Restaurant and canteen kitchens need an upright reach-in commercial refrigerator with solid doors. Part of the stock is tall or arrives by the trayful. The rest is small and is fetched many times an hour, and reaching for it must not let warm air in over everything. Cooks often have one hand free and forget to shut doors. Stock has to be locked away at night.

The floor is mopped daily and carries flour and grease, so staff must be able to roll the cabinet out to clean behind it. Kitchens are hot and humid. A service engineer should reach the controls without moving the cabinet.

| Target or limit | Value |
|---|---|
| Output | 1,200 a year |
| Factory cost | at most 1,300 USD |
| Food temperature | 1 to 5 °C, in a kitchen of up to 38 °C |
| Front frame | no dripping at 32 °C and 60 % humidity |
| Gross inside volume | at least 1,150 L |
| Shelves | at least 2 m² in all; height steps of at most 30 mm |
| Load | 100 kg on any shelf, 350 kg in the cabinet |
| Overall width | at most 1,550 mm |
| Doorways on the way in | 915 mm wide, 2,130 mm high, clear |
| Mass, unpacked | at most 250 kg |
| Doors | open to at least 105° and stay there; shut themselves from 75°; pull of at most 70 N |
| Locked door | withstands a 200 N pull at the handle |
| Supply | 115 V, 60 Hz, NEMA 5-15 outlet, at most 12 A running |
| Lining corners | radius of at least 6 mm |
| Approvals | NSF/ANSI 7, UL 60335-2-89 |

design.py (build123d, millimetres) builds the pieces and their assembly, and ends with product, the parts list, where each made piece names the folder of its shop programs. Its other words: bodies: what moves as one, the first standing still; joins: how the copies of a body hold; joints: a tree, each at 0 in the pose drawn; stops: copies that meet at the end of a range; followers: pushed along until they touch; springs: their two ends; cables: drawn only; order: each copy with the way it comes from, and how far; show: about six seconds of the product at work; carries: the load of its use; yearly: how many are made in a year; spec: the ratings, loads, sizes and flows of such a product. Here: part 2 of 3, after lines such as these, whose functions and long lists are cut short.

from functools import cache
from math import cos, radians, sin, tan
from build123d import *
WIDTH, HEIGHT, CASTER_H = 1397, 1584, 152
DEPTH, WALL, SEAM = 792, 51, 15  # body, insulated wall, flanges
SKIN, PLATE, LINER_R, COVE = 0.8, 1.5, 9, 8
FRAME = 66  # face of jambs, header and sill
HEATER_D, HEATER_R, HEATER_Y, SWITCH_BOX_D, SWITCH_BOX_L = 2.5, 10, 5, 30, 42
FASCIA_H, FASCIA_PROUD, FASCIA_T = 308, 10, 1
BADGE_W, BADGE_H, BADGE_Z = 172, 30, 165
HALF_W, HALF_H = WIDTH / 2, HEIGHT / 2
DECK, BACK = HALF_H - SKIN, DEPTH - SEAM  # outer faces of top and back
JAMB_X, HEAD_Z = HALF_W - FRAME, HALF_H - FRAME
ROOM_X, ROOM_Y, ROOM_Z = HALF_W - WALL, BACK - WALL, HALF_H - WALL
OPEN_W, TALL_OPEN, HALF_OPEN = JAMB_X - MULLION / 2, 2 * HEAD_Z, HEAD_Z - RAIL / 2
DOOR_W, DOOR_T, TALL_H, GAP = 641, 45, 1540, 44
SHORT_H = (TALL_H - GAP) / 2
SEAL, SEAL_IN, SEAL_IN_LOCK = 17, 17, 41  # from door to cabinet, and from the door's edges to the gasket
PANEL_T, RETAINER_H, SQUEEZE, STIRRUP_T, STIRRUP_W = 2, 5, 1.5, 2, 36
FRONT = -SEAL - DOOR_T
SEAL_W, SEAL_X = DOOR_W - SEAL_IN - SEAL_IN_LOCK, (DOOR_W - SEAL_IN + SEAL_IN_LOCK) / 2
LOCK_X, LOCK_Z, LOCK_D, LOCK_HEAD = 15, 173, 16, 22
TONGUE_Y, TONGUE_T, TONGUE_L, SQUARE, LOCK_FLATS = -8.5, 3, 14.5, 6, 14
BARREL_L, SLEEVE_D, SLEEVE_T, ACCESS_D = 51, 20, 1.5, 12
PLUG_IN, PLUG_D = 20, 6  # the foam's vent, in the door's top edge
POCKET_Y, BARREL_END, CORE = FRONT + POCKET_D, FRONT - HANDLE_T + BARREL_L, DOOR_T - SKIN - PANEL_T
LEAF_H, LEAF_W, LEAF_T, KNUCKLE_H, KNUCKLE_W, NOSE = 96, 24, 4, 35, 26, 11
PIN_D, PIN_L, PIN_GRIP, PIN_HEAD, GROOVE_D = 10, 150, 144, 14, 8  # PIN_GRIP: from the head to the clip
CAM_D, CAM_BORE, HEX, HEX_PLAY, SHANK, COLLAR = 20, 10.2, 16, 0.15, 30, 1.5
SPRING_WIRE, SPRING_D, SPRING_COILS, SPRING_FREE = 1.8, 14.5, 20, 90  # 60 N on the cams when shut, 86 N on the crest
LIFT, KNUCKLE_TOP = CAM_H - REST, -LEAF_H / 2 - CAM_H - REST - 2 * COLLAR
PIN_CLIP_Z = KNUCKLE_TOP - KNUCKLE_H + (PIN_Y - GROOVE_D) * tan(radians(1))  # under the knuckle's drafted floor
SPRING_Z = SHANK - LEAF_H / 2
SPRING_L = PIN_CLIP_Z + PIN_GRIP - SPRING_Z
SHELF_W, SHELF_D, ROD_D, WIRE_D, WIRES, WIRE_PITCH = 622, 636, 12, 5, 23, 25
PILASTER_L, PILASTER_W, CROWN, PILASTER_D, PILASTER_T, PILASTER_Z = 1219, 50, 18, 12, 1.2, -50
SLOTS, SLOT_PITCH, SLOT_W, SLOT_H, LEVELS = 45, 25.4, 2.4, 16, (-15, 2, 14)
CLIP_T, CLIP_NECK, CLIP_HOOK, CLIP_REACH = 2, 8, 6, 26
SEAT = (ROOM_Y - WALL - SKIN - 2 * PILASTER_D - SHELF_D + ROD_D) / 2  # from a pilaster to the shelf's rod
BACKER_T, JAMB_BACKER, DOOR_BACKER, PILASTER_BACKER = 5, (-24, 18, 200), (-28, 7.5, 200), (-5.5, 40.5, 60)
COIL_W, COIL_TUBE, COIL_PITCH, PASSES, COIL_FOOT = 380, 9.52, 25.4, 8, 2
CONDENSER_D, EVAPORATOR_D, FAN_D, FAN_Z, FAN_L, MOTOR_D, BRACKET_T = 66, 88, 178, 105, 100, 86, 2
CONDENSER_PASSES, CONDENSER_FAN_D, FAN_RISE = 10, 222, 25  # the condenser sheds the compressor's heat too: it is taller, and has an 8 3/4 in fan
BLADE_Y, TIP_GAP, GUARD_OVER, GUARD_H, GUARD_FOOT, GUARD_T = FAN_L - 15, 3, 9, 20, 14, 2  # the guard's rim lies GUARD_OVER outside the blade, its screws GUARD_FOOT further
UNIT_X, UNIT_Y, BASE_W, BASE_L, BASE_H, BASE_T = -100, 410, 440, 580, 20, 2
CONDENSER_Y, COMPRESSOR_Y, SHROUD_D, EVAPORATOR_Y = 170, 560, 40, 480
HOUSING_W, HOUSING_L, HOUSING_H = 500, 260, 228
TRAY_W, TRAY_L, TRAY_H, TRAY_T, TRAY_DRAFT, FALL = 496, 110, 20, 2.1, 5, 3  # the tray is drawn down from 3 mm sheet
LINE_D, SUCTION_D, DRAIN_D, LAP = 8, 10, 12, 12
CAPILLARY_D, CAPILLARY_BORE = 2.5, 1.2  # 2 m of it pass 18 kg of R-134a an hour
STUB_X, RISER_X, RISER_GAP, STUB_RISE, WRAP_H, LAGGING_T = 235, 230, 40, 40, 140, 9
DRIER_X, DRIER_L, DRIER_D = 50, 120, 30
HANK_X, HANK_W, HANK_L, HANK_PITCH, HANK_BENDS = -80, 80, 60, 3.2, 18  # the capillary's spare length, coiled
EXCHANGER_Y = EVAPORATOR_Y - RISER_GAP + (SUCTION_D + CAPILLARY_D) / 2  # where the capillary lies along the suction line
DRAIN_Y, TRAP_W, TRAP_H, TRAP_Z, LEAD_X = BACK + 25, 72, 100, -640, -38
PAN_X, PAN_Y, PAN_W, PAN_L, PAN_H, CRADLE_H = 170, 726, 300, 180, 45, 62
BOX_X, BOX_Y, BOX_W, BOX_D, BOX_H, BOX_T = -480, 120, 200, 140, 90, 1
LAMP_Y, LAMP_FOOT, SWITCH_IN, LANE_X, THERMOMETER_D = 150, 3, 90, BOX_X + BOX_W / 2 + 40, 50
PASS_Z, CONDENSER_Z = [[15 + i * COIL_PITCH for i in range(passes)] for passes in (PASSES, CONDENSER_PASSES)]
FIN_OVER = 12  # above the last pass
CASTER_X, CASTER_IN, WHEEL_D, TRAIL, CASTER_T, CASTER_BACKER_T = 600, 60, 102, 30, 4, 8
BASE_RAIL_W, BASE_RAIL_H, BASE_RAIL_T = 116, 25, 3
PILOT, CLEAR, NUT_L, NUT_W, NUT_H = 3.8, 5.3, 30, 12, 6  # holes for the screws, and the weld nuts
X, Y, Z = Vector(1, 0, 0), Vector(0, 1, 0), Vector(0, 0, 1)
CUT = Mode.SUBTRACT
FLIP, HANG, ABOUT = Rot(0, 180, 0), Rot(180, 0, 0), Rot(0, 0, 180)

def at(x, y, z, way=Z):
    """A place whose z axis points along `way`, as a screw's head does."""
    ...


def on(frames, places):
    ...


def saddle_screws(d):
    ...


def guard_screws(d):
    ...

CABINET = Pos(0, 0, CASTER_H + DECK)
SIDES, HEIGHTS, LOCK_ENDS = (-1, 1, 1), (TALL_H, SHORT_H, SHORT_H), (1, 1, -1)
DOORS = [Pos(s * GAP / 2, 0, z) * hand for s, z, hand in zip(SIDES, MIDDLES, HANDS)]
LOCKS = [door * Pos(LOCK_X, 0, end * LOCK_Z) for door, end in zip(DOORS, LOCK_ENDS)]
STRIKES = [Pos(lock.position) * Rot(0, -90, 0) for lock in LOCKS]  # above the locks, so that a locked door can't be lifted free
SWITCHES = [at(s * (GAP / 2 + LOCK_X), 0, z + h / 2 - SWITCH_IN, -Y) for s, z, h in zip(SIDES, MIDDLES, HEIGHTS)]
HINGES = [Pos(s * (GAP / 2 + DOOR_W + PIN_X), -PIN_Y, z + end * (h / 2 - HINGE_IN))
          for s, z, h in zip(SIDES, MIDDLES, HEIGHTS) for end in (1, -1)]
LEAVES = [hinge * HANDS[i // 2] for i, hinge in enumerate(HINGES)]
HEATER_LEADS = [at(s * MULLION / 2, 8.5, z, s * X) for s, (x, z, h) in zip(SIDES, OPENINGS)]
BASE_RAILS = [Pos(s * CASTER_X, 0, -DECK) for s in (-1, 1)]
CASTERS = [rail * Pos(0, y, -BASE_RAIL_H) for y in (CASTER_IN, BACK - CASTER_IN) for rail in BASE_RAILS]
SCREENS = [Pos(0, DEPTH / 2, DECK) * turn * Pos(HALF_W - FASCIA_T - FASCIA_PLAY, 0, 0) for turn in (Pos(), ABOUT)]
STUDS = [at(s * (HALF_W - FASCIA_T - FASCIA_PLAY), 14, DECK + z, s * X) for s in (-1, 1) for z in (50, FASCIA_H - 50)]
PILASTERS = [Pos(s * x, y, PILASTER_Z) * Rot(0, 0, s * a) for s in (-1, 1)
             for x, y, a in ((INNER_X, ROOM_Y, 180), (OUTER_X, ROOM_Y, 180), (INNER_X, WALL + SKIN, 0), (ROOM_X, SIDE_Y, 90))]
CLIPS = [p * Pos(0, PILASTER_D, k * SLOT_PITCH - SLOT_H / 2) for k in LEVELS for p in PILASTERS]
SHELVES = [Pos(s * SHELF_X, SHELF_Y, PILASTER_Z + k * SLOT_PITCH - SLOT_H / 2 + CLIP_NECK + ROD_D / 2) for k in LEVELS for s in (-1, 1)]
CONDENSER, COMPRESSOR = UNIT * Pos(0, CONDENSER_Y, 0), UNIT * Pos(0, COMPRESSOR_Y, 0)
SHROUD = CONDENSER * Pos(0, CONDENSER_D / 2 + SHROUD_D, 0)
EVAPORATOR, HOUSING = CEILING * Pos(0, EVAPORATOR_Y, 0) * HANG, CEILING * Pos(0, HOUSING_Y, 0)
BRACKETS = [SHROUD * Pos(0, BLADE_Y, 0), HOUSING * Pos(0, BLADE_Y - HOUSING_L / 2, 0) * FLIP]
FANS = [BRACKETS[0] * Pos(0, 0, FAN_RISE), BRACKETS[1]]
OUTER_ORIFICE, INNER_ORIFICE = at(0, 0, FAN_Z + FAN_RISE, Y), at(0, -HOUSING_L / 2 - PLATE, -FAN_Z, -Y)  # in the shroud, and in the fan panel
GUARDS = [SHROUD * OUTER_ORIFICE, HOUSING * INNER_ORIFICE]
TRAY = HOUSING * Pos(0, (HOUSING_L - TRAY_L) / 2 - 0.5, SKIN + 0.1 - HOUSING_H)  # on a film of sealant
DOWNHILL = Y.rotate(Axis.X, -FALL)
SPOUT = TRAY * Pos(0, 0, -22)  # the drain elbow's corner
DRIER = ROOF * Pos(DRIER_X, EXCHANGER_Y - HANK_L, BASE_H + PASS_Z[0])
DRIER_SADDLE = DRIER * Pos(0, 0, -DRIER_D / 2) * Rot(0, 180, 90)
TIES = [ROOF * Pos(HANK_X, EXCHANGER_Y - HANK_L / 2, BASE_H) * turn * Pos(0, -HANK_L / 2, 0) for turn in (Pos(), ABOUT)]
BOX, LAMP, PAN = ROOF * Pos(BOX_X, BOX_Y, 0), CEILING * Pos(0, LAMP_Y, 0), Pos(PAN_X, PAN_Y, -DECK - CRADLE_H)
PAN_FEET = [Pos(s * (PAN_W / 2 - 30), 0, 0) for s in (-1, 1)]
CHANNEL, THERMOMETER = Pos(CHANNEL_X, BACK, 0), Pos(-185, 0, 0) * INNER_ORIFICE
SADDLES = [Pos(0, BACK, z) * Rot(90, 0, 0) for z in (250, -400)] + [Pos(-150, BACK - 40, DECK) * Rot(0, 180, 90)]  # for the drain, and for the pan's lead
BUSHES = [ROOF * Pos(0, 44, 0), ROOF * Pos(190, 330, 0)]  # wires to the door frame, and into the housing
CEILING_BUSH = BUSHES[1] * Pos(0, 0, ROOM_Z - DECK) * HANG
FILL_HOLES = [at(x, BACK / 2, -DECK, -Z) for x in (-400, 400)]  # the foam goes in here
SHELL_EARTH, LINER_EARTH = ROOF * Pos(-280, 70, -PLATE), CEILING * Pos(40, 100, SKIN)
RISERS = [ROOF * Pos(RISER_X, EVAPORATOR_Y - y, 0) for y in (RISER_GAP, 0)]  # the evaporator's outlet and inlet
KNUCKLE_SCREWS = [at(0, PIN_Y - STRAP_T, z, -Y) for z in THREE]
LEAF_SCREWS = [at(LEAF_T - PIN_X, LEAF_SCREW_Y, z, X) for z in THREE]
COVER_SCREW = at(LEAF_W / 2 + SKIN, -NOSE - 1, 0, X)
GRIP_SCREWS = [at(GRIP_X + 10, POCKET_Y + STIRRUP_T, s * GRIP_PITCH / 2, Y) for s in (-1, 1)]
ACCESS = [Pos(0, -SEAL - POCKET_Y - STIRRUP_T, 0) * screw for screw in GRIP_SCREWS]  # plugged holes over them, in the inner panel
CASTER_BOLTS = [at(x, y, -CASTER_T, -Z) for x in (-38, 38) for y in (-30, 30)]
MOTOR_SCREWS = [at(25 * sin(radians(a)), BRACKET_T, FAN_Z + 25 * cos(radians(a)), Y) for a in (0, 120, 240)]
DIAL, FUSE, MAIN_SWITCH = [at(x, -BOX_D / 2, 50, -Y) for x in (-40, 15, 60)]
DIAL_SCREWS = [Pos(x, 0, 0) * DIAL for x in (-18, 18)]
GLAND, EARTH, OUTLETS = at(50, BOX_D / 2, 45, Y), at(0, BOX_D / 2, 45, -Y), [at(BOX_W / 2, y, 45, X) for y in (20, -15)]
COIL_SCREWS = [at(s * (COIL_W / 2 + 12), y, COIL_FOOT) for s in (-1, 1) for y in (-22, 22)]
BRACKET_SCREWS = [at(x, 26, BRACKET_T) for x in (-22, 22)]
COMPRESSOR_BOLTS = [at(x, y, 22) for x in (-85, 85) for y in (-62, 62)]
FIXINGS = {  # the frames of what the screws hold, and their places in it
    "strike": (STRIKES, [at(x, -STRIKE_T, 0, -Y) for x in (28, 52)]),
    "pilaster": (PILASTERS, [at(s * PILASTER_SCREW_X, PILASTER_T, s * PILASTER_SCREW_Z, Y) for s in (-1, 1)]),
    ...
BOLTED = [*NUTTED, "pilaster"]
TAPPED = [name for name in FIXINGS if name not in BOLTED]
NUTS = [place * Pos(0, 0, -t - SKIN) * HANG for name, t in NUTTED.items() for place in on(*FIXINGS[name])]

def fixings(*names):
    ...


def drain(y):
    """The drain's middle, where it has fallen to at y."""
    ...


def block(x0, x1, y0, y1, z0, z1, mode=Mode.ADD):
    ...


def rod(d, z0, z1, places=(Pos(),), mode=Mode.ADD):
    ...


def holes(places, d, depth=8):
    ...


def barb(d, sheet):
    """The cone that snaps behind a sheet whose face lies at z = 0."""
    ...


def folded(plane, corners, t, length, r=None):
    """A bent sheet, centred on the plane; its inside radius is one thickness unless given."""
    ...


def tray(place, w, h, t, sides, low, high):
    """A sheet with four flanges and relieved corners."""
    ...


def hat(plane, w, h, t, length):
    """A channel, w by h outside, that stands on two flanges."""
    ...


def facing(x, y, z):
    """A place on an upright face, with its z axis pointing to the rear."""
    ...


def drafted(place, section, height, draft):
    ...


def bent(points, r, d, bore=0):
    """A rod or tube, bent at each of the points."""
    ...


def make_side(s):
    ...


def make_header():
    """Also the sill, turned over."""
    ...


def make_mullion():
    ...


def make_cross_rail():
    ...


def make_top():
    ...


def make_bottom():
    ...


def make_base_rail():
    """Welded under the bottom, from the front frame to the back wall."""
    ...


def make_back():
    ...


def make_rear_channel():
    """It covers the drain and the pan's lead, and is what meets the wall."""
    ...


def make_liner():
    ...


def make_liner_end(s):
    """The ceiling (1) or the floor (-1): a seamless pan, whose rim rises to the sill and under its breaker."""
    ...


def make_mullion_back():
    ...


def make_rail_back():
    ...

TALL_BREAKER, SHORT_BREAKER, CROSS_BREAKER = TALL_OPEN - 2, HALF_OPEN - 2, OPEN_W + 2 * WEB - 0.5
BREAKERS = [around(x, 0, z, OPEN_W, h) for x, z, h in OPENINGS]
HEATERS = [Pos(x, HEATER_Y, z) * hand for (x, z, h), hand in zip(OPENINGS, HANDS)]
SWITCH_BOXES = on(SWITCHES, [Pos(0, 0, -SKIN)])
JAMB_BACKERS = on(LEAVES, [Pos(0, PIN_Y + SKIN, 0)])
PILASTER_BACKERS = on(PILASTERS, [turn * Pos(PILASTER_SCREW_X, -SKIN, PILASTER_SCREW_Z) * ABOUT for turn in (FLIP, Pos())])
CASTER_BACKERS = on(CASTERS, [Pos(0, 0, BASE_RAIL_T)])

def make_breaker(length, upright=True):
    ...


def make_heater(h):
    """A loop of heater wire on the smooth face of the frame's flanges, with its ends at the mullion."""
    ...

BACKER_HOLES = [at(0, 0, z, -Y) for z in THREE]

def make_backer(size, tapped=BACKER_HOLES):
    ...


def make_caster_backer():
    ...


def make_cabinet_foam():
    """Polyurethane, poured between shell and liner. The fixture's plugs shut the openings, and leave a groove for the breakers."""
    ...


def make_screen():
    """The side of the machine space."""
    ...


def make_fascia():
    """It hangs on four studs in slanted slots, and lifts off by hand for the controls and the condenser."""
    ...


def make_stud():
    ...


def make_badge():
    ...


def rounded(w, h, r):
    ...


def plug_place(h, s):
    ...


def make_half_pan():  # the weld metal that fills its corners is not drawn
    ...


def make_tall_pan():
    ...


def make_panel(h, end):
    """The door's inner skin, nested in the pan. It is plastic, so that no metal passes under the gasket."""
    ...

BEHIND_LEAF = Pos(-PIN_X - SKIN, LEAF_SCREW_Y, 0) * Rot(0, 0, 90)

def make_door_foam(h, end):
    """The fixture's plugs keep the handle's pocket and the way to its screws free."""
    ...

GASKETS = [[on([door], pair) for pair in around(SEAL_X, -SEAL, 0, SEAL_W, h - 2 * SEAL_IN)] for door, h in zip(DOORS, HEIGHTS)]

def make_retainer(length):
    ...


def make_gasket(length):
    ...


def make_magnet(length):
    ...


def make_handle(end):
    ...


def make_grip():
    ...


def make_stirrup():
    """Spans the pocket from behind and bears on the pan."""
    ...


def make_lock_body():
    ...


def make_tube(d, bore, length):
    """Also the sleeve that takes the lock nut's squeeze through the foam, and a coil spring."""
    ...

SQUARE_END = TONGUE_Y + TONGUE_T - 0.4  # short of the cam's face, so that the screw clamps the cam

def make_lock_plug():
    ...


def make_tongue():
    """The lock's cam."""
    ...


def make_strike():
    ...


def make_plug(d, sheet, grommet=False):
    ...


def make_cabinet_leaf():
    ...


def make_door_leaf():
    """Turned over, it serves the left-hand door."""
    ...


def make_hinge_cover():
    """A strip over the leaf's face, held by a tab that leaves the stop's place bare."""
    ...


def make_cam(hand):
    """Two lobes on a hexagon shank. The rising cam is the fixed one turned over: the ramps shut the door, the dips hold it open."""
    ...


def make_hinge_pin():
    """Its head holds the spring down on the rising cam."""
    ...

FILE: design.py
def make_pin_clip():
    with BuildPart() as clip:
        add(make_tube(16, GROOVE_D, 1))
        block(0, 8, -3.5, 3.5, 0, 1, CUT)
    return clip.part


def make_pin(d, length):
    with BuildPart() as pin:
        rod(d, 0, length)
        chamfer(pin.edges().sort_by(Axis.Z)[-1], d / 8)
    return pin.part

# Shelving
def make_pilaster():
    w, c = PILASTER_W / 2, CROWN / 2 - PILASTER_T
    crown = PILASTER_D - PILASTER_T
    with BuildPart() as pilaster:
        add(folded(Plane.XY, [(-w, 0), (-c, 0), (-c, crown), (c, crown), (c, 0), (w, 0)], PILASTER_T, PILASTER_L))
        with Locations([(0, PILASTER_D, (i - SLOTS // 2) * SLOT_PITCH) for i in range(SLOTS)]):
            Box(SLOT_W, 4, SLOT_H, mode=CUT)
        holes(FIXINGS["pilaster"][1], CLEAR)
    return pilaster.part


def make_clip():
    """It hooks through a slot and drops behind the pilaster's web. Its ramp catches a shelf that is set down aside."""
    behind, cradle, tip = -PILASTER_T - 0.2, ROD_D / 2 + 0.5, SEAT + CLIP_REACH
    top, crest = CLIP_NECK + cradle + 2, CLIP_NECK + ROD_D + WIRE_D
    corners = [(0, 0, 0), (0, -28, 1), (5, -28, 2), (tip, crest - 9, 5), (tip, crest, 1.5), (SEAT + 2.5, CLIP_NECK, cradle),
               (SEAT - cradle, CLIP_NECK, cradle), (SEAT - cradle, top, 1.5), (2, top, 1.5), (2, CLIP_NECK, 1), (-8, CLIP_NECK, 1),
               (-8, -CLIP_HOOK, 1), (behind, -CLIP_HOOK, 1), (behind, 0, 0)]
    with BuildPart() as clip:
        with BuildSketch(Plane.YZ) as outline:
            Polygon(*[(u, v) for u, v, r in corners], align=None)
            for u, v, r in corners[1:-1]:
                fillet(outline.vertices().sort_by_distance((u, v))[0], r)
        extrude(amount=CLIP_T / 2, both=True)
    return clip.part


ROD_X, ROD_Y = (SHELF_W - ROD_D) / 2, (SHELF_D - ROD_D) / 2
SHELF_FRAME = [(0.1, ROD_Y, 0), (ROD_X, ROD_Y, 0), (ROD_X, -ROD_Y, 0), (-ROD_X, -ROD_Y, 0), (-ROD_X, ROD_Y, 0), (-0.1, ROD_Y, 0)]
SHELF_WIRES = [at((i - WIRES // 2) * WIRE_PITCH, 0, (ROD_D + WIRE_D) / 2, Y) for i in range(WIRES)]
SHELF_BEND, BRACE_L = 1.5 * ROD_D, SHELF_W - 2 * ROD_D


def make_shelf_frame():  # its two ends are butt welded
    return bent(SHELF_FRAME, SHELF_BEND, ROD_D)


def make_rod(d, length):
    with BuildPart() as wire:
        Cylinder(d / 2, length)
    return wire.part


# Refrigeration
def coil(depth, passes, first, last):
    """A fin-and-tube coil with feet."""
    turn, height = COIL_W / 2 + 18, passes[-1] + FIN_OVER
    path = [*first, *[(x if i % 2 else -x, 0, z) for i, z in enumerate(passes) for x in (-turn, turn)][1:-1], *last]
    with BuildPart() as fins:
        with Locations((0, 0, height / 2)), GridLocations(COIL_W / 32, 0, 33, 1):
            Box(1, depth, height)
        for s in (-1, 1):
            block(s * COIL_W / 2, s * (COIL_W / 2 + 20), -depth / 2, depth / 2, 0, COIL_FOOT)
        holes(COIL_SCREWS, CLEAR)
        add(bent(path, 12, COIL_TUBE))
        add(bent(path, 12, LINE_D + 0.1), mode=CUT)
    return fins.part


def make_condenser():
    return coil(CONDENSER_D, CONDENSER_Z, [(STUB_X, 0, CONDENSER_Z[0])], [(STUB_X, 0, CONDENSER_Z[-1])])


def make_evaporator():
    """It is fed at the top. An accumulator in its outlet keeps liquid from the compressor."""
    end, (inlet, outlet) = ROOM_Z - DECK - STUB_RISE, [Pos(RISER_X, y, 0) for y in (0, RISER_GAP)]
    with BuildPart() as evaporator:
        add(coil(EVAPORATOR_D, PASS_Z, [(RISER_X, 0, end + LAP), (RISER_X, 0, PASS_Z[0])],
                 [(RISER_X, 0, PASS_Z[-1]), (RISER_X, RISER_GAP, PASS_Z[-1]), (RISER_X, RISER_GAP, end + LAP)]))
        rod(30, 30, 165, [outlet])
        rod(28, 31, 164, [outlet], CUT)
        rod(LINE_D + 0.1, 29, 166, [outlet], CUT)
        for place, d, bore in ((outlet, SUCTION_D, LINE_D), (inlet, CAPILLARY_D, 2)):
            rod(12, end, end + LAP + 2, [place])
            rod(d + 0.1, end, end + LAP, [place], CUT)
            rod(bore, end, end + LAP + 2, [place], CUT)
    return evaporator.part


DISCHARGE_PORT, SUCTION_PORT = at(110, 0, 120, X), at(40, 0, 215)


def make_compressor():
    with BuildPart() as can:
        with BuildSketch(Plane.XY.offset(8)):
            SlotOverall(180, 150)
        extrude(amount=182)
        fillet(can.faces().sort_by(Axis.Z)[-1].edges(), 50)
        fillet(can.faces().sort_by(Axis.Z)[0].edges(), 25)
        block(-98, 98, -75, 75, 10, 13)
        rod(24, -22, 0, COMPRESSOR_BOLTS)  # rubber grommets on steel sleeves
        holes(COMPRESSOR_BOLTS, 6.6, 22)
        block(-130, -80, -30, 30, 70, 130)  # relay and overload protector
        rod(6, 0, 50, [at(0, 70, 120, Y)])  # process tube, pinched off after charging
        for port, d in ((DISCHARGE_PORT, LINE_D), (SUCTION_PORT, SUCTION_D)):
            rod(d + 2, -40, 0, [port])
            holes([port], d + 0.1, LAP)
            holes([port], d - 2, 20)
    return can.part


def make_drier():
    ends = [at(s * DRIER_L / 2, 0, 0, s * X) for s in (-1, 1)]
    with BuildPart() as drier:
        rod(DRIER_D, 15 - DRIER_L, -15, ends[:1])
        chamfer(drier.edges().filter_by(GeomType.CIRCLE), 7)
        rod(11, -DRIER_L, 0, ends[:1])
        holes(ends[:1], CAPILLARY_D + 0.1, LAP)
        holes(ends[1:], LINE_D + 0.1, LAP)
        holes(ends[:1], 2, DRIER_L)
    return drier.part


def line_paths():
    """The copper lines: their corners, bend radius, diameter and bore."""
    hot, suction = [(COMPRESSOR * port).position for port in (DISCHARGE_PORT, SUCTION_PORT)]
    liquid, condenser = [(CONDENSER * Pos(STUB_X, 0, z)).position for z in (CONDENSER_Z[0], CONDENSER_Z[-1])]
    outlet, inlet = [riser.position + Z * STUB_RISE for riser in RISERS]
    drier_in, drier_out = DRIER.position + X * DRIER_L / 2, DRIER.position - X * DRIER_L / 2
    loop_x, arch_z, run = condenser.X + 50, suction.Z + 50, BACK + DRAIN_D / 2
    corners = [(HANK_X + u * HANK_W / 2, EXCHANGER_Y - v * HANK_L) for u, v in ((-1, 0), (-1, 1), (1, 1), (1, 0))]
    hank = [(*corners[i % 4], drier_out.Z + (HANK_BENDS - 1 - i) * HANK_PITCH / 4) for i in range(HANK_BENDS)]
    drop, elbow = suction.X + 55, drain(DRAIN_Y)
    return {
        "discharge": ([hot - X * LAP, (loop_x, hot.Y, hot.Z), (loop_x, condenser.Y, condenser.Z), condenser - X * LAP], 20, LINE_D, 6),
        "liquid": ([liquid - X * LAP, (loop_x, liquid.Y, liquid.Z), (loop_x, drier_in.Y, drier_in.Z), drier_in - X * LAP], 20, LINE_D, 6),
        # The capillary is soldered along the suction line, against its flow: the liquid is cooled and the vapour dried
        "capillary": ([inlet - Z * LAP, inlet + Z * 25, (RISER_X, EXCHANGER_Y, DECK + WRAP_H - 20), (RISER_X, EXCHANGER_Y, arch_z), (drop, EXCHANGER_Y, arch_z),
                       (drop, EXCHANGER_Y, hank[0][2] + HANK_PITCH / 4), *hank, drier_out + X * LAP], 25, CAPILLARY_D, CAPILLARY_BORE),
        "suction": ([outlet - Z * LAP, (RISER_X, outlet.Y, arch_z), (suction.X, outlet.Y, arch_z), (suction.X, suction.Y, arch_z), suction - Z * LAP], 25, SUCTION_D, 8),
        # The drain falls through the back wall, runs down it to a trap, and ends above the pan's rim
        "drain": ([drain(ROOM_Y - 60), elbow, elbow - Z * 60, (0, run, elbow.Z - 130), (0, run, TRAP_Z), (TRAP_W, run, TRAP_Z), (TRAP_W, run, TRAP_Z + TRAP_H),
                   (2 * TRAP_W, DRAIN_Y, TRAP_Z + TRAP_H), (2 * TRAP_W, DRAIN_Y, -DECK - 6)], 24, DRAIN_D, 10),
    }


def make_line(name):
    return bent(*line_paths()[name])


def make_lagging():
    """From the wrap to the compressor's shell; the capillary leaves by its slit."""
    (outlet, *arch, port), r, d, bore = line_paths()["suction"]
    with BuildPart() as lagging:
        add(bent([(outlet.X, outlet.Y, DECK + WRAP_H), *arch, port - Z * 12], r, d + 2 * LAGGING_T, d))
        add(bent(line_paths()["capillary"][0][2:6], r, CAPILLARY_D + 0.5), mode=CUT)
        rod(d + 1.5, -20, LAP, [Pos(port)], CUT)
    return lagging.part


def make_wrap():
    """Insulation round both of the evaporator's stubs, from the roof up."""
    with BuildPart() as wrap:
        for w, h, mode in ((17 + 2 * LAGGING_T, WRAP_H, Mode.ADD), (17, WRAP_H - LAGGING_T, CUT)):
            with BuildSketch(), Locations((0, RISER_GAP / 2)):
                SlotCenterToCenter(RISER_GAP, w, rotation=90)
            extrude(amount=h, mode=mode)
        rod(SUCTION_D + 2 * CAPILLARY_D + 0.2, 0, WRAP_H, mode=CUT)
    return wrap.part

def make_tie():
    """It bundles the capillary's turns, and stands on a screwed foot."""
    low = PASS_Z[0] - CAPILLARY_D / 2
    high = low + HANK_BENDS * HANK_PITCH / 4 + CAPILLARY_D
    with BuildPart() as tie:
        block(-6, 6, -3, 18, 0, 2)
        block(-2.4, 2.4, -2.5, 2.5, 0, high + 1.2)
        block(-3, 3, -CAPILLARY_D / 2, CAPILLARY_D / 2, low, high, CUT)
        holes(FIXINGS["tie"][1], CLEAR)
    return tie.part


def make_unit_base():
    w, low, high = BASE_W / 2 - BASE_T, DECK, DECK + BASE_H - BASE_T
    section = [(-w - 28, low), (-w, low), (-w, high), (w, high), (w, low), (w + 28, low)]
    with BuildPart() as base:
        add(Pos(UNIT_X, UNIT_Y, 0) * folded(Plane.XZ, section, BASE_T, BASE_L))
        holes(fixings("base"), CLEAR)
        holes(fixings("condenser", "shroud", "bracket", "drier", "tie"), PILOT)
        holes(on([COMPRESSOR], COMPRESSOR_BOLTS), 6.6, 25)
    return base.part


def make_tube_seal():
    """A grommet in the roof, squeezed round one of the evaporator's tubes."""
    with BuildPart() as seal:
        rod(14, -8, 0)
        rod(17, 0, 2)
        barb(14, PLATE)
        rod(COIL_TUBE - 1.2, -8, 2, mode=CUT)
    return seal.part


def orifice(place, d):
    """The hole that a fan's blade runs in, and the holes for its guard."""
    holes([place], d + 2 * TIP_GAP)
    holes(on([place], guard_screws(d)), PILOT)


def make_shroud():
    w, h = COIL_W / 2, CONDENSER_Z[-1] + FIN_OVER + PLATE
    with BuildPart() as shroud:
        add(folded(Plane.XY.offset(h / 2), [(w, -SHROUD_D), (w, 0), (-w, 0), (-w, -SHROUD_D)], PLATE, h - 6 * PLATE))
        add(folded(Plane.YZ, [(25, PLATE), (0, PLATE), (0, h), (-SHROUD_D, h)], PLATE, COIL_W - 5 * PLATE))
        orifice(OUTER_ORIFICE, CONDENSER_FAN_D)
        holes(FIXINGS["shroud"][1], CLEAR)
    return shroud.part


def make_guard(d, inner):
    rim = d // 2 + GUARD_OVER
    with BuildPart() as guard:
        for r, z in [(rim, GUARD_H / 2), *[(r, GUARD_H) for r in range(inner, rim + 1, 10)]]:
            with BuildSketch(Plane.XY.offset(z)):
                Circle(r + 1.25)
                Circle(r - 1.25, mode=CUT)
            extrude(amount=1.25, both=True)
        with BuildPart(mode=Mode.PRIVATE) as spoke:
            block(inner - 2, rim + 2, -2, 2, GUARD_H - 2, GUARD_H + 2)
            block(rim - 2, rim + 2, -2, 2, 0, GUARD_H)
            block(rim - 2, rim + GUARD_FOOT + 6, -6, 6, 0, GUARD_T)
        with PolarLocations(0, 4, 45):
            add(spoke.part)
        holes(guard_screws(d), CLEAR)
    return guard.part


def make_fan_bracket(rise=0):
    with BuildPart() as bracket:
        add(folded(Plane.YZ, [(0, FAN_Z + rise + 40), (0, 0), (40, 0)], BRACKET_T, 70))
        holes(on([Pos(0, 0, rise)], MOTOR_SCREWS), 4.5)
        holes(BRACKET_SCREWS, CLEAR)
    return bracket.part


SHAFT = at(0, 0, FAN_Z, -Y)


def make_fan_motor():
    with BuildPart() as motor:
        rod(MOTOR_D, 0, FAN_L - 32, [SHAFT])
        fillet(motor.edges().filter_by(GeomType.CIRCLE), 10)
        rod(6, 0, FAN_L - 5, [SHAFT])
        holes(MOTOR_SCREWS, 4, 12)
    return motor.part


def make_fan_blade(d):
    with BuildPart() as blade:
        rod(44, FAN_L - 28, FAN_L - 2, [SHAFT])
        with Locations([SHAFT * Rot(0, 0, a) * Pos(d / 4 + 5, 0, BLADE_Y) * Rot(28, 0, 0) for a in range(0, 360, 72)]):
            Box(d / 2 - 16, 46, 1)
        rod(6.1, 0, FAN_L, [SHAFT], CUT)
    return blade.part


def make_housing():
    """The duct round the evaporator."""
    w, h = HOUSING_W / 2, -HOUSING_H
    with BuildPart() as housing:
        add(folded(Plane.XZ, [(-w - 18, -SKIN), (-w, -SKIN), (-w, h), (w, h), (w, -SKIN), (w + 18, -SKIN)], SKIN, HOUSING_L))
        holes(FIXINGS["housing"][1], CLEAR)
        holes([HOUSING.inverse() * TRAY], 26)  # for the drain elbow
    return housing.part


def make_fan_panel():
    """It hangs from the ceiling and shuts the housing's front."""
    y = -HOUSING_L / 2
    with BuildPart() as panel:
        add(folded(Plane.YZ, [(y, -HOUSING_H), (y, 0), (y - 28, 0)], PLATE, HOUSING_W))
        orifice(INNER_ORIFICE, FAN_D)
        holes([THERMOMETER], THERMOMETER_D)
        holes(FIXINGS["panel"][1], CLEAR)
    return panel.part


def make_outlet_grille():
    """It stands close behind the coil, so that neither air nor fingers pass round the coil's ends."""
    y = HOUSING_L / 2
    with BuildPart() as grille:
        block(-HOUSING_W / 2, HOUSING_W / 2, y, y + PLATE, -HOUSING_H, -0.5)
        with BuildSketch(Plane(facing(0, y, -FAN_Z))), GridLocations(11, 63, COIL_W // 11, 3):
            SlotOverall(58, 8, rotation=90)
        extrude(amount=PLATE, mode=CUT)
    return grille.part


def tray_body(wall, above=0):
    """The tray's outside or, a wall further in, its hollow."""
    shrink = 2 * (wall + (TRAY_H - wall) * tan(radians(TRAY_DRAFT)))
    with BuildPart() as body:
        add(drafted(Pos(0, 0, wall), rounded(TRAY_W - shrink, TRAY_L - shrink, 10 - wall), TRAY_H - wall + above, -TRAY_DRAFT))
        fillet(body.faces().sort_by(Axis.Z)[0].edges(), 4 - wall)
    return body.part


def make_drip_tray():
    with BuildPart() as pan:
        add(tray_body(0))
        add(tray_body(TRAY_T), mode=CUT)
        holes([HANG], DRAIN_D - 2)
    return pan.part


def make_elbow():
    """Cemented under the tray's floor, so that the tray runs empty."""
    seat = TRAY * HANG * Pos(0, 0, 0.1)  # on a film of cement
    with BuildPart() as elbow:
        add(bent([seat.position, SPOUT.position, SPOUT.position + DOWNHILL * 40], DRAIN_D, DRAIN_D, DRAIN_D - 2))
        add(seat * make_tube(22, DRAIN_D - 2, 2))
    return elbow.part


HOSE = at(*(SPOUT.position + DOWNHILL * 20), DOWNHILL)


def make_hose():
    """Pushed over elbow and drain; pulled off, it lets the housing down."""
    return make_tube(DRAIN_D + 4, DRAIN_D - 0.4, 190)


def make_cradle():
    """Welded under the bottom. The pan's feet drop into it; lifted, the pan draws out to the rear."""
    with BuildPart() as cradle:
        add(hat(Plane((0, -15, CRADLE_H), X, Y), PAN_W + 20, CRADLE_H + PLATE, PLATE, PAN_L - 30))
        holes(PAN_FEET, 11)
    return cradle.part


def make_condensate_pan():
    with BuildPart() as pan:
        block(-PAN_W / 2, PAN_W / 2, -PAN_L / 2, PAN_L / 2, 0, PAN_H)
        block(2 - PAN_W / 2, PAN_W / 2 - 2, 2 - PAN_L / 2, PAN_L / 2 - 2, 10, PAN_H, CUT)
        rod(10, -4, 0, PAN_FEET)
    return pan.part


def make_saddle(tube):
    with BuildPart() as saddle:
        block(-tube / 2 - 17, tube / 2 + 17, -6, 6, -1, 0)
        for d, mode in ((tube + 2, Mode.ADD), (tube, CUT)):
            block(-d / 2, d / 2, -6, 6, -tube / 2, 0, mode)
            rod(d, -6, 6, [at(0, 0, -tube / 2, Y)], mode)
        split(bisect_by=Plane.XY, keep=Keep.BOTTOM)
        holes(saddle_screws(tube), CLEAR)
    return saddle.part


def make_thermometer():
    """It stands in the air that returns to the fan."""
    with BuildPart() as dial:
        rod(THERMOMETER_D + 6, 0, 5)
        rod(THERMOMETER_D, -12, 0)
        barb(THERMOMETER_D, PLATE)
        rod(THERMOMETER_D, 2, 5, mode=CUT)
        block(-4, 17, -0.8, 0.8, 2, 3)
        with Locations((0, 0, 2)), PolarLocations(21, 9, -120, 270):
            Box(5, 0.8, 0.6, mode=CUT)
    return dial.part


# Electrics
def make_control_box():
    with BuildPart() as box:
        add(tray(Pos(), BOX_W, BOX_D, BOX_T, *[BOX_H] * 3))
        holes(FIXINGS["box"][1], CLEAR)
        holes(FIXINGS["lid"][1], PILOT)
        holes(DIAL_SCREWS, 4.5)
        for places, d in (([DIAL], 20), ([FUSE], 16), ([GLAND], 16.3), (OUTLETS, 22), ([EARTH * HANG], 4)):
            holes(places, d)
        with Locations(MAIN_SWITCH):
            Box(30, 22, 4, mode=CUT)
    return box.part


def make_box_lid():
    with BuildPart() as lid:
        add(tray(Pos(0, 0, BOX_H + 2 * BOX_T) * HANG, BOX_W + 2 * BOX_T, BOX_D + 2 * BOX_T, BOX_T, 20, 20, 20))
        holes(FIXINGS["lid"][1], CLEAR)
    return lid.part


def make_thermostat():
    with BuildPart() as body:
        block(-65, -15, BOX_T - BOX_D / 2, 35 - BOX_D / 2, 35, 65)
        holes(DIAL_SCREWS, 4, 10)
        holes([DIAL], 6.1, 12)
    return body.part


def make_dial():
    with BuildPart() as dial:
        rod(6, -12, 0)
        rod(18, -BOX_T, 14)
        block(-0.5, 0.5, 3, 9, 13.5, 14, CUT)
    return dial.part


def make_terminal_block():
    with BuildPart() as terminals:
        block(-53, 53, 7, 33, BOX_T, BOX_T + 3)
        block(-30, 30, 0, 40, BOX_T, 16)
        holes(FIXINGS["box"][1], CLEAR)
    return terminals.part


def make_main_switch():
    with BuildPart() as switch:
        block(-15, 15, -11, 11, -20, 0)
        block(-16, 16, -12.5, 12.5, 0, 2)
        block(-13, 13, -9, 9, 2, 7)
        add(drafted(Pos(0, 0, -BOX_T) * HANG, rounded(30.8, 12, 1), 3, 8))  # its barbs
        block(-8, 8, -3, 3, -28, -20)
    return switch.part


def make_fuse_holder():
    with BuildPart() as holder:
        rod(19, 0, 10)
        rod(16, -40, 0)
        barb(16, BOX_T)
    return holder.part


def make_tab():
    with BuildPart() as tab:
        block(-3.15, 3.15, -8, 0.8, 0, 0.8)
        block(-3.15, 3.15, 0, 0.8, 0, 10)
    return tab.part


def make_bush():
    """The wires pierce its membrane; left whole, it is a blanking plug."""
    with BuildPart() as bush:
        rod(26, 0, 2)
        rod(22, -8, 0)
        barb(22, PLATE)
        rod(18, -8, 1, mode=CUT)
    return bush.part


def make_gland():
    with BuildPart() as gland:
        rod(16, -8, 0)
        rod(21, 0, 25)
        rod(9, -8, 25, mode=CUT)
    return gland.part


def make_door_switch():
    with BuildPart() as switch:
        rod(19, 0, 2)
        rod(16, -30, 0)
        barb(16, SKIN)
        holes([Pos(0, 0, 2)], 8.2, 30)
    return switch.part


def make_switch_box():
    """It keeps the foam off a door switch and holds the slack of its leads, so that the switch draws out to the front."""
    with BuildPart() as cup:
        rod(SWITCH_BOX_D, -SWITCH_BOX_L, 0)
        rod(SWITCH_BOX_D - 3, 1.5 - SWITCH_BOX_L, 0, mode=CUT)
        rod(8, -SWITCH_BOX_L, 0, mode=CUT)
    return cup.part


def make_plunger():
    with BuildPart() as plunger:
        rod(8, -25, SEAL)
        fillet(plunger.edges().sort_by(Axis.Z)[-1], 3)
    return plunger.part


def make_lamp():
    with BuildPart() as lamp:
        rod(80, -45, 0)
        fillet(lamp.edges().sort_by(Axis.Z)[0], 25)
        block(-65, 65, -12, 12, -LAMP_FOOT, 0)
        rod(14, 0, 6)  # the lead's bush
        holes(FIXINGS["lamp"][1], CLEAR)
    return lamp.part


def make_mains_plug():
    """NEMA 5-15P."""
    with BuildPart() as plug:
        block(-14, 14, 0, 36, 0, 26)
        fillet(plug.edges().filter_by(Axis.Y), 5)
        for x in (-6.35, 6.35):
            block(x - 0.75, x + 0.75, 36, 52, 14, 20.35)
        rod(4.8, 0, 21, [at(0, 36, 5.3, Y)])
    return plug.part


# Casters and fasteners
AXLE = at(0, -TRAIL, WHEEL_D / 2 + BASE_RAIL_H - CASTER_H, X)


def make_caster_plate():
    with BuildPart() as plate:
        block(-50, 50, -42, 42, -CASTER_T, 0)
        fillet(plate.edges().filter_by(Axis.Z), 8)
        rod(62, -14, 0)
        rod(12, -22, 0)
        holes(CASTER_BOLTS, 9)
    return plate.part


def make_caster_fork():
    axle = AXLE.position
    with BuildPart() as fork:
        with BuildSketch(Plane.YZ) as cheek:
            Polygon((28, -16), (-34, -16), (axle.Y - 16, axle.Z - 14), (axle.Y + 14, axle.Z - 14), align=None)
            fillet(cheek.vertices().group_by(Axis.Y)[0], 10)
        extrude(amount=21, both=True)
        block(-17, 17, -90, 90, -CASTER_H, -22, CUT)
        rod(62, -22, -14)
        rod(12.2, -26, -14, mode=CUT)
        rod(10, -25, 28, [AXLE])
        with Locations(AXLE * Pos(0, 0, 24)):  # brake pedal
            Box(16, 64, 5)
    return fork.part


def make_wheel():
    with BuildPart() as wheel:
        rod(WHEEL_D, -16, 16, [AXLE])
        fillet(wheel.edges().filter_by(GeomType.CIRCLE), 6)
        rod(10.2, -16, 16, [AXLE], CUT)
    return wheel.part


@cache
def make_screw(d, length, head, height):
    with BuildPart() as screw:
        rod(head, 0, height)
        fillet(screw.edges().sort_by(Axis.Z)[-1], height / 2)
        rod(d, -length, 0)
    return screw.part


@cache
def make_nut(d, flats, height, bolt=0):
    """A nut or, with the length of its shank, a hexagon bolt."""
    with BuildPart() as nut:
        with BuildSketch():
            RegularPolygon(flats / 2, 6, major_radius=False, rotation=30)
        extrude(amount=height)
        rod(d, -bolt, 0) if bolt else rod(d, 0, height, mode=CUT)
    return nut.part


def make_weld_nut():
    with BuildPart() as nut:
        block(-NUT_L / 2, NUT_L / 2, -NUT_W / 2, NUT_W / 2, 0, 1.2)
        rod(8, 0, NUT_H)
        rod(5, 0, NUT_H, mode=CUT)
    return nut.part


WASHER = Pos(0, 0, 0.5)


def make_washer(d):
    return make_tube(d, 4.3, WASHER.position.Z)


def fit(piece, places=(Pos(),)):
    return [CABINET * place * piece for place in places]


CAMS = on(HINGES, [Pos(0, 0, KNUCKLE_TOP + COLLAR)])
RISING_CAMS = on(HINGES, [Pos(0, 0, -LEAF_H / 2 - COLLAR) * HANG])
PINS, SPRINGS = [on(HINGES, [Pos(0, 0, z)]) for z in (PIN_CLIP_Z, SPRING_Z)]
LOCK_SCREWS = on(LOCKS, [facing(0, TONGUE_Y + TONGUE_T, 0)])
TALL_SEAL, SHORT_SEAL = TALL_H - 2 * SEAL_IN, SHORT_H - 2 * SEAL_IN
EARTH_SEATS = [BOX * EARTH * Pos(0, 0, BOX_T), SHELL_EARTH * Pos(0, 0, PLATE)]

if __name__ == "__main__":
    assembly = Compound(children=[
        *fit(make_side(-1)),  # Left side
        *fit(make_side(1)),  # Right side
        *fit(make_header(), on([Pos(), FLIP], [facing(0, 0, HALF_H - FRAME / 2)])),  # Header
        *fit(make_mullion()),  # Mullion
        *fit(make_cross_rail(), [facing(JAMB_X - OPEN_W / 2, 0, 0)]),  # Cross rail
        *fit(make_top()),  # Top
        *fit(make_bottom()),  # Bottom
        *fit(make_back()),  # Back
        *fit(make_base_rail(), BASE_RAILS),  # Base rail
        *fit(make_rear_channel(), [CHANNEL]),  # Rear channel
        *fit(make_liner()),  # Liner
        *fit(make_liner_end(1)),  # Ceiling
        *fit(make_liner_end(-1)),  # Liner floor
        *fit(make_mullion_back()),  # Mullion back
        *fit(make_rail_back()),  # Rail back
        *fit(make_breaker(TALL_BREAKER), BREAKERS[0][0]),  # Tall breaker
        *fit(make_breaker(SHORT_BREAKER), BREAKERS[1][0] + BREAKERS[2][0]),  # Short breaker
        *fit(make_breaker(CROSS_BREAKER, False), [p for frame in BREAKERS for p in frame[1]]),  # Cross breaker
        *fit(make_heater(TALL_OPEN), HEATERS[:1]),  # Tall frame heater
        *fit(make_heater(HALF_OPEN), HEATERS[1:]),  # Short frame heater
        *fit(make_plug(PLUG_D, SKIN, True), HEATER_LEADS),  # Lead grommet
        *fit(make_backer(JAMB_BACKER), JAMB_BACKERS),  # Jamb backer
        *fit(make_backer(DOOR_BACKER), on(LEAVES, [BEHIND_LEAF])),  # Door backer
        *fit(make_backer(PILASTER_BACKER, BACKER_HOLES[1:2]), PILASTER_BACKERS),  # Pilaster backer
        *fit(make_caster_backer(), CASTER_BACKERS),  # Caster backer
        *fit(make_cabinet_foam()),  # Cabinet foam
        *fit(make_screen(), SCREENS),  # Screen
        *fit(make_fascia()),  # Fascia
        *fit(make_stud(), STUDS),  # Fascia stud
        *fit(make_badge(), [Pos(0, -FASCIA_PROUD, HALF_H + BADGE_Z)]),  # Badge

        *fit(make_caster_plate(), CASTERS),  # Caster plate
        *fit(make_caster_fork(), CASTERS),  # Caster fork
        *fit(make_wheel(), CASTERS),  # Caster wheel
        *fit(make_nut(8, 13, 5.3, 16), on(CASTERS, CASTER_BOLTS)),  # Caster bolt
        *fit(make_tall_pan(), DOORS[:1]),  # Tall door pan
        *fit(make_half_pan(), DOORS[1:]),  # Half door pan
        *fit(make_panel(TALL_H, 1), DOORS[:1]),  # Tall inner panel
        *fit(make_panel(SHORT_H, 1), DOORS[1:2]),  # Upper inner panel
        *fit(make_panel(SHORT_H, -1), DOORS[2:]),  # Lower inner panel
        *fit(make_door_foam(TALL_H, 1), DOORS[:1]),  # Tall door foam
        *fit(make_door_foam(SHORT_H, 1), DOORS[1:2]),  # Upper door foam
        *fit(make_door_foam(SHORT_H, -1), DOORS[2:]),  # Lower door foam
        *fit(make_retainer(TALL_SEAL), GASKETS[0][0]),  # Tall retainer
        *fit(make_retainer(SHORT_SEAL), GASKETS[1][0] + GASKETS[2][0]),  # Short retainer
        *fit(make_retainer(SEAL_W), [p for frame in GASKETS for p in frame[1]]),  # Cross retainer
        *fit(make_gasket(TALL_SEAL), GASKETS[0][0]),  # Tall gasket
        *fit(make_gasket(SHORT_SEAL), GASKETS[1][0] + GASKETS[2][0]),  # Short gasket
        *fit(make_gasket(SEAL_W), [p for frame in GASKETS for p in frame[1]]),  # Cross gasket
        *fit(make_magnet(TALL_SEAL), GASKETS[0][0]),  # Tall magnet
        *fit(make_magnet(SHORT_SEAL), GASKETS[1][0] + GASKETS[2][0]),  # Short magnet
        *fit(make_magnet(SEAL_W), [p for frame in GASKETS for p in frame[1]]),  # Cross magnet
        *fit(make_handle(1), DOORS[:2]),  # Handle
        *fit(make_handle(-1), DOORS[2:]),  # Lower handle
        *fit(make_grip(), DOORS),  # Grip
        *fit(make_stirrup(), DOORS),  # Stirrup
        *fit(make_screw(4, 10, 8, 3.1), on(on(DOORS, GRIP_SCREWS), [WASHER])),  # Grip screw
        *fit(make_washer(9), on(DOORS, GRIP_SCREWS)),  # Grip washer
        *fit(make_plug(ACCESS_D, PANEL_T), on(DOORS, ACCESS)),  # Screw plug
        *fit(make_plug(PLUG_D, SKIN), [door * plug_place(h, s) for door, h, s in zip(DOORS, HEIGHTS, SIDES)]),  # Vent plug
        *fit(make_lock_body(), LOCKS),  # Lock body
        *fit(make_lock_plug(), LOCKS),  # Lock plug
        *fit(make_tube(SLEEVE_D, SLEEVE_D - 2 * SLEEVE_T, CORE), on(LOCKS, [facing(0, FRONT + SKIN, 0)])),  # Lock sleeve
        *fit(make_nut(LOCK_D, 19, 3), on(LOCKS, [facing(0, -SEAL, 0)])),  # Lock nut
        *fit(make_tongue(), LOCKS),  # Lock cam
        *fit(make_screw(4, 6, 7.6, 2.2), on(LOCK_SCREWS, [WASHER])),  # Lock screw
        *fit(make_strike(), STRIKES),  # Strike
        *fit(make_cabinet_leaf(), HINGES),  # Cabinet leaf
        *fit(make_door_leaf(), LEAVES),  # Door leaf
        *fit(make_hinge_cover(), LEAVES),  # Hinge cover
        *fit(make_cam(1), CAMS[2:]),  # Fixed cam
        *fit(make_cam(1), RISING_CAMS[2:]),  # Rising cam
        *fit(make_cam(-1), CAMS[:2]),  # Left fixed cam
        *fit(make_cam(-1), RISING_CAMS[:2]),  # Left rising cam
        *fit(make_tube(SPRING_D, SPRING_D - 2 * SPRING_WIRE, SPRING_L), SPRINGS),  # Hinge spring
        *fit(make_hinge_pin(), PINS),  # Hinge pin
        *fit(make_pin_clip(), on(PINS, [Pos(0, 0, -1)])),  # Pin clip
        *fit(make_screw(5, 16, 9.5, 3.7), on(HINGES, KNUCKLE_SCREWS)),  # Jamb screw
        *fit(make_screw(5, 10, 9.5, 3.7), on(LEAVES, LEAF_SCREWS)),  # Leaf screw
        *fit(make_screw(4, 6, 7.6, 2.2), on(LEAVES, [COVER_SCREW])),  # Cover screw
        *fit(make_pilaster(), PILASTERS),  # Pilaster
        *fit(make_clip(), CLIPS),  # Shelf clip
        *fit(make_shelf_frame(), SHELVES),  # Shelf frame
        *fit(make_rod(ROD_D, BRACE_L), on(SHELVES, [at(0, 0, 0, X)])),  # Shelf brace
        *fit(make_rod(WIRE_D, SHELF_D), on(SHELVES, SHELF_WIRES)),  # Shelf wire
        *fit(make_unit_base()),  # Unit base
        *fit(make_compressor(), [COMPRESSOR]),  # Compressor
        *fit(make_nut(6, 10, 4, 35), on([COMPRESSOR], COMPRESSOR_BOLTS)),  # Compressor bolt
        *fit(make_nut(6, 10, 7), on(on([COMPRESSOR], COMPRESSOR_BOLTS), [Pos(0, 0, -22 - BASE_T) * HANG])),  # Compressor nut
        *fit(make_condenser(), [CONDENSER]),  # Condenser
        *fit(make_shroud(), [SHROUD]),  # Shroud
        *fit(make_fan_bracket(FAN_RISE), BRACKETS[:1]),  # Condenser fan bracket
        *fit(make_fan_motor(), FANS[:1]),  # Condenser fan motor
        *fit(make_fan_blade(CONDENSER_FAN_D), FANS[:1]),  # Condenser fan blade
        *fit(make_fan_bracket(), BRACKETS[1:]),  # Fan bracket
        *fit(make_fan_motor(), FANS[1:]),  # Fan motor
        *fit(make_fan_blade(FAN_D), FANS[1:]),  # Fan blade
        *fit(make_screw(4, 8, 8, 3.1), on(on(FANS, MOTOR_SCREWS), [WASHER]) + on([BOX], DIAL_SCREWS)),  # Machine screw
        *fit(make_guard(CONDENSER_FAN_D, 50), GUARDS[:1]),  # Condenser fan guard
        *fit(make_guard(FAN_D, 8), GUARDS[1:]),  # Evaporator fan guard
        *fit(make_drier(), [DRIER]),  # Filter drier
        *fit(make_saddle(DRIER_D), [DRIER_SADDLE]),  # Drier saddle
        *fit(make_tie(), TIES),  # Capillary tie
        *fit(make_evaporator(), [EVAPORATOR]),  # Evaporator
        *fit(make_housing(), [HOUSING]),  # Evaporator housing
        *fit(make_fan_panel(), [HOUSING]),  # Fan panel
        *fit(make_outlet_grille(), [HOUSING]),  # Outlet grille
        *fit(make_drip_tray(), [TRAY]),  # Drip tray
        *fit(make_elbow()),  # Drain elbow
        *fit(make_hose(), [HOSE]),  # Drain hose
        *fit(make_thermometer(), [HOUSING * THERMOMETER]),  # Thermometer
        *fit(make_tube_seal(), RISERS),  # Tube seal
        *fit(make_line("discharge")),  # Discharge line
        *fit(make_line("liquid")),  # Liquid line
        *fit(make_line("capillary")),  # Capillary line
        *fit(make_line("suction")),  # Suction line
        *fit(make_lagging()),  # Suction lagging
        *fit(make_wrap(), RISERS[:1]),  # Riser wrap
        *fit(make_line("drain")),  # Drain line
        *fit(make_saddle(DRAIN_D), SADDLES),  # Saddle
        *fit(make_cradle(), [PAN]),  # Pan cradle
        *fit(make_condensate_pan(), [PAN]),  # Condensate pan
        *fit(make_control_box(), [BOX]),  # Control box
        *fit(make_box_lid(), [BOX]),  # Box lid
        *fit(make_thermostat(), [BOX]),  # Thermostat
        *fit(make_dial(), [BOX * DIAL]),  # Thermostat dial
        *fit(make_main_switch(), [BOX * MAIN_SWITCH]),  # Main switch
        *fit(make_fuse_holder(), [BOX * FUSE]),  # Fuse holder
        *fit(make_terminal_block(), [BOX]),  # Terminal block
        *fit(make_gland(), [BOX * GLAND]),  # Cord gland
        *fit(make_nut(16, 24, 8), [BOX * GLAND * Pos(0, 0, -BOX_T - 8)]),  # Gland nut
        *fit(make_pin(4, 12), [BOX * EARTH, SHELL_EARTH]),  # Earth stud
        *fit(make_washer(8), on(FANS, MOTOR_SCREWS) + LOCK_SCREWS + EARTH_SEATS),  # Lock washer
        *fit(make_nut(4, 7, 3.2), on(EARTH_SEATS, [WASHER])),  # Earth nut
        *fit(make_tab(), [LINER_EARTH]),  # Earth tab
        *fit(make_bush(), [*BUSHES, CEILING_BUSH, *FILL_HOLES, *on([BOX], OUTLETS)]),  # Cable bush
        *fit(make_door_switch(), SWITCHES),  # Door switch
        *fit(make_plunger(), SWITCHES),  # Switch plunger
        *fit(make_switch_box(), SWITCH_BOXES),  # Switch box
        *fit(make_lamp(), [LAMP]),  # Lamp
        Pos((BOX * GLAND).position.X, DEPTH + 25, 0) * ABOUT * make_mains_plug(),  # Mains plug-1
        *fit(make_weld_nut(), NUTS),  # Weld nut
        *fit(make_screw(5, 10, 9.5, 3.7), fixings(*BOLTED)),  # Liner screw
        *fit(make_screw(4.8, 9.5, 9.1, 4), fixings(*TAPPED)),  # Sheet screw
    ])


def n(name, *numbers):
    return [f"{name}-{i}" for i in numbers]


def each(name, count, lot=0):
    """The names of `count` copies: the first lot of that many, or a later one."""
    return n(name, *range(lot * count + 1, (lot + 1) * count + 1))


def one(*names):
    return [f"{name}-1" for name in names]


def screws(name):
    piece, family = ("Liner screw", BOLTED) if name in BOLTED else ("Sheet screw", TAPPED)
    first = len(fixings(*family[:family.index(name)]))
    return n(piece, *range(first + 1, first + len(fixings(name)) + 1))


def joined(kind, these, those):
    return [[a, b, kind] for a in these for b in those]


def paired(kind, these, those):
    return [[a, b, kind] for a, b in zip(these, those)]


def put(copies, way=None, travel=60):
    return {"put": copies, "from": way, "travel": travel} if way else {"put": copies}


def moved(copies, *moves):
    return {"put": copies, "path": moves}


def point(place, *offset):
    return (CABINET * place * Pos(*(offset or (0, 0, 0)))).position


def made(material, finish, *names):
    return {name: {"folder": name.lower().replace(" ", "_"), "material": material, "finish": finish} for name in names}


def bought(what, material, finish, grams, **more):
    return {"bought": what, "material": material, "finish": finish, "grams": grams, **more}


def thread(male, d, pitch, place, depth):
    return {"male": male, "d": d, "pitch": pitch, "from": place.position, "to": (place * Pos(0, 0, -depth)).position}


LOCK = "cam lock M16 x 51, 14 across flats, quarter turn"
CASTER = "swivel plate caster 102 mm with brake, 127 high, 250 kg"
CONDENSER_FAN, FAN = [f"unit-bearing fan motor 115 V 16 W, impedance protected, with {d} mm blade" for d in (CONDENSER_FAN_D, FAN_D)]
MOTOR_THREADS = [thread(False, 4, 0.7, p * Pos(0, 0, -BRACKET_T), 10) for p in MOTOR_SCREWS]
# The thermostat feels the coil, and starts the compressor only once that has thawed: each rest defrosts it and evens out the pressures
THERMOSTAT = "capillary thermostat 115 V 16 A, constant cut-in at +4 C, cut-out -18 to -8 C"
DOOR_SWITCH = "plunger door switch 115 V 5 A, normally closed, 1 N"
BRUSHED, STAINLESS, MAGNET = "brushed stainless steel", "stainless steel", "flexible magnet strip 10 x 3, 25 N/m"
PIECES = {
    **made("stainless steel 430", BRUSHED, "Left side", "Right side", "Header", "Mullion", "Cross rail"),
    **made("stainless steel 304", BRUSHED, "Tall door pan", "Half door pan", "Liner", "Ceiling", "Liner floor", "Mullion back", "Rail back",
           "Lock cam", "Hinge cover", "Pilaster", "Shelf clip", "Evaporator housing", "Fan panel", "Outlet grille"),
    **made("galvanised steel DX51D", "zinc steel", "Top", "Bottom", "Back", "Jamb backer", "Door backer", "Pilaster backer", "Caster backer", "Stirrup",
           "Unit base", "Shroud", "Fan bracket", "Control box", "Box lid", "Base rail", "Pan cradle"),
    **made("steel DC01", "#26282b paint", "Fascia", "Screen"),
    **made("structural steel S355", "light grey paint", "Shelf frame", "Shelf brace", "Shelf wire"),  # cold-drawn wire
    **made("foam", "#e3d9a6 plastic", "Cabinet foam", "Tall door foam", "Upper door foam", "Lower door foam"),  # rigid polyurethane
    **made("PVC", "grey plastic", "Tall breaker", "Short breaker", "Cross breaker", "Tall retainer", "Short retainer", "Cross retainer"),
    **made("TPE", "dark grey plastic", "Tall gasket", "Short gasket", "Cross gasket"),
    **made("ABS", "black plastic", "Handle", "Lower handle"),
    **made("ABS", "white plastic", "Drip tray", "Tall inner panel", "Upper inner panel", "Lower inner panel"),
    "Badge": {**made("ABS", "chrome", "Badge")["Badge"], "inside": "black plastic"},
    **made("acetal (POM)", "white plastic", "Fixed cam", "Left fixed cam"),
    **made("PA6", "white plastic", "Rising cam", "Left rising cam"),
    **made("stainless steel 304", STAINLESS, "Hinge spring"),
    **made("aluminium 6063-T6", "aluminium", "Grip", "Strike", "Lock sleeve"),
    **made("aluminium", "aluminium", "Rear channel"),  # 5052-H32 sheet, 4.4 kg lighter than steel
    **made("zinc", "chrome", "Cabinet leaf", "Door leaf"),
    **made("copper", "copper", "Discharge line", "Liquid line", "Capillary line", "Suction line", "Drain line"),
    **made("galvanised steel DX51D", "zinc steel", "Condenser fan bracket"),
    "Tall magnet": bought(MAGNET, "rubber", "black rubber", 165),
    "Short magnet": bought(MAGNET, "rubber", "black rubber", 78),
    "Cross magnet": bought(MAGNET, "rubber", "black rubber", 64),
    "Tall frame heater": bought("self-limiting heater wire 115 V 24 W", "PVC", "white plastic", 60),
    "Short frame heater": bought("self-limiting heater wire 115 V 14 W", "PVC", "white plastic", 36),
    "Caster plate": bought(CASTER, "steel", "zinc steel", 300),
    "Caster fork": bought(CASTER, "steel", "zinc steel", 400),
    "Caster wheel": bought(CASTER, "PA6", "black plastic", 250),
    "Lock body": bought(LOCK, "zinc", "chrome", 45, threads=[thread(True, LOCK_D, 1, facing(0, BARREL_END, 0), BARREL_L)]),
    "Lock nut": bought("cam lock nut M16 x 1, 19 across flats", "steel", "zinc steel", 3, threads=[thread(False, LOCK_D, 1, Pos(0, 0, 3), 3)]),
    "Lock plug": bought(LOCK, "zinc", "chrome", 35, threads=[thread(False, 4, 0.7, facing(0, SQUARE_END, 0), 9)]),
    "Hinge pin": bought("hardened clevis pin 10 x 150, small head, grooved for a clip", "stainless steel 420", STAINLESS, 95),
    "Vent plug": bought("push-in hole plug 6 mm", "PA6", "light grey plastic", 0.3),
    "Screw plug": bought("push-in hole plug 12 mm", "PA6", "white plastic", 0.6),
    "Lead grommet": bought("snap-in cable bushing 6 mm", "PA6", "black plastic", 0.3),
    "Fascia stud": bought("headed weld stud 6 x 4", "steel", "#26282b paint", 1.5),
    "Compressor": bought("hermetic compressor 1/3 hp R-134a 115 V 480 W with start relay and thermal overload protector", "steel", "black paint", 11000),
    "Condenser": bought("fin-and-tube condenser coil 380 x 256 x 66", "copper", "aluminium", 3250),
    "Evaporator": bought("fin-and-tube evaporator coil 380 x 205 x 88 with suction accumulator", "copper", "aluminium", 3300),
    "Filter drier": bought("spun copper filter-drier 50 g", "copper", "copper", 120),
    "Drier saddle": bought("pipe saddle clip 30 mm", STAINLESS, STAINLESS, 12),
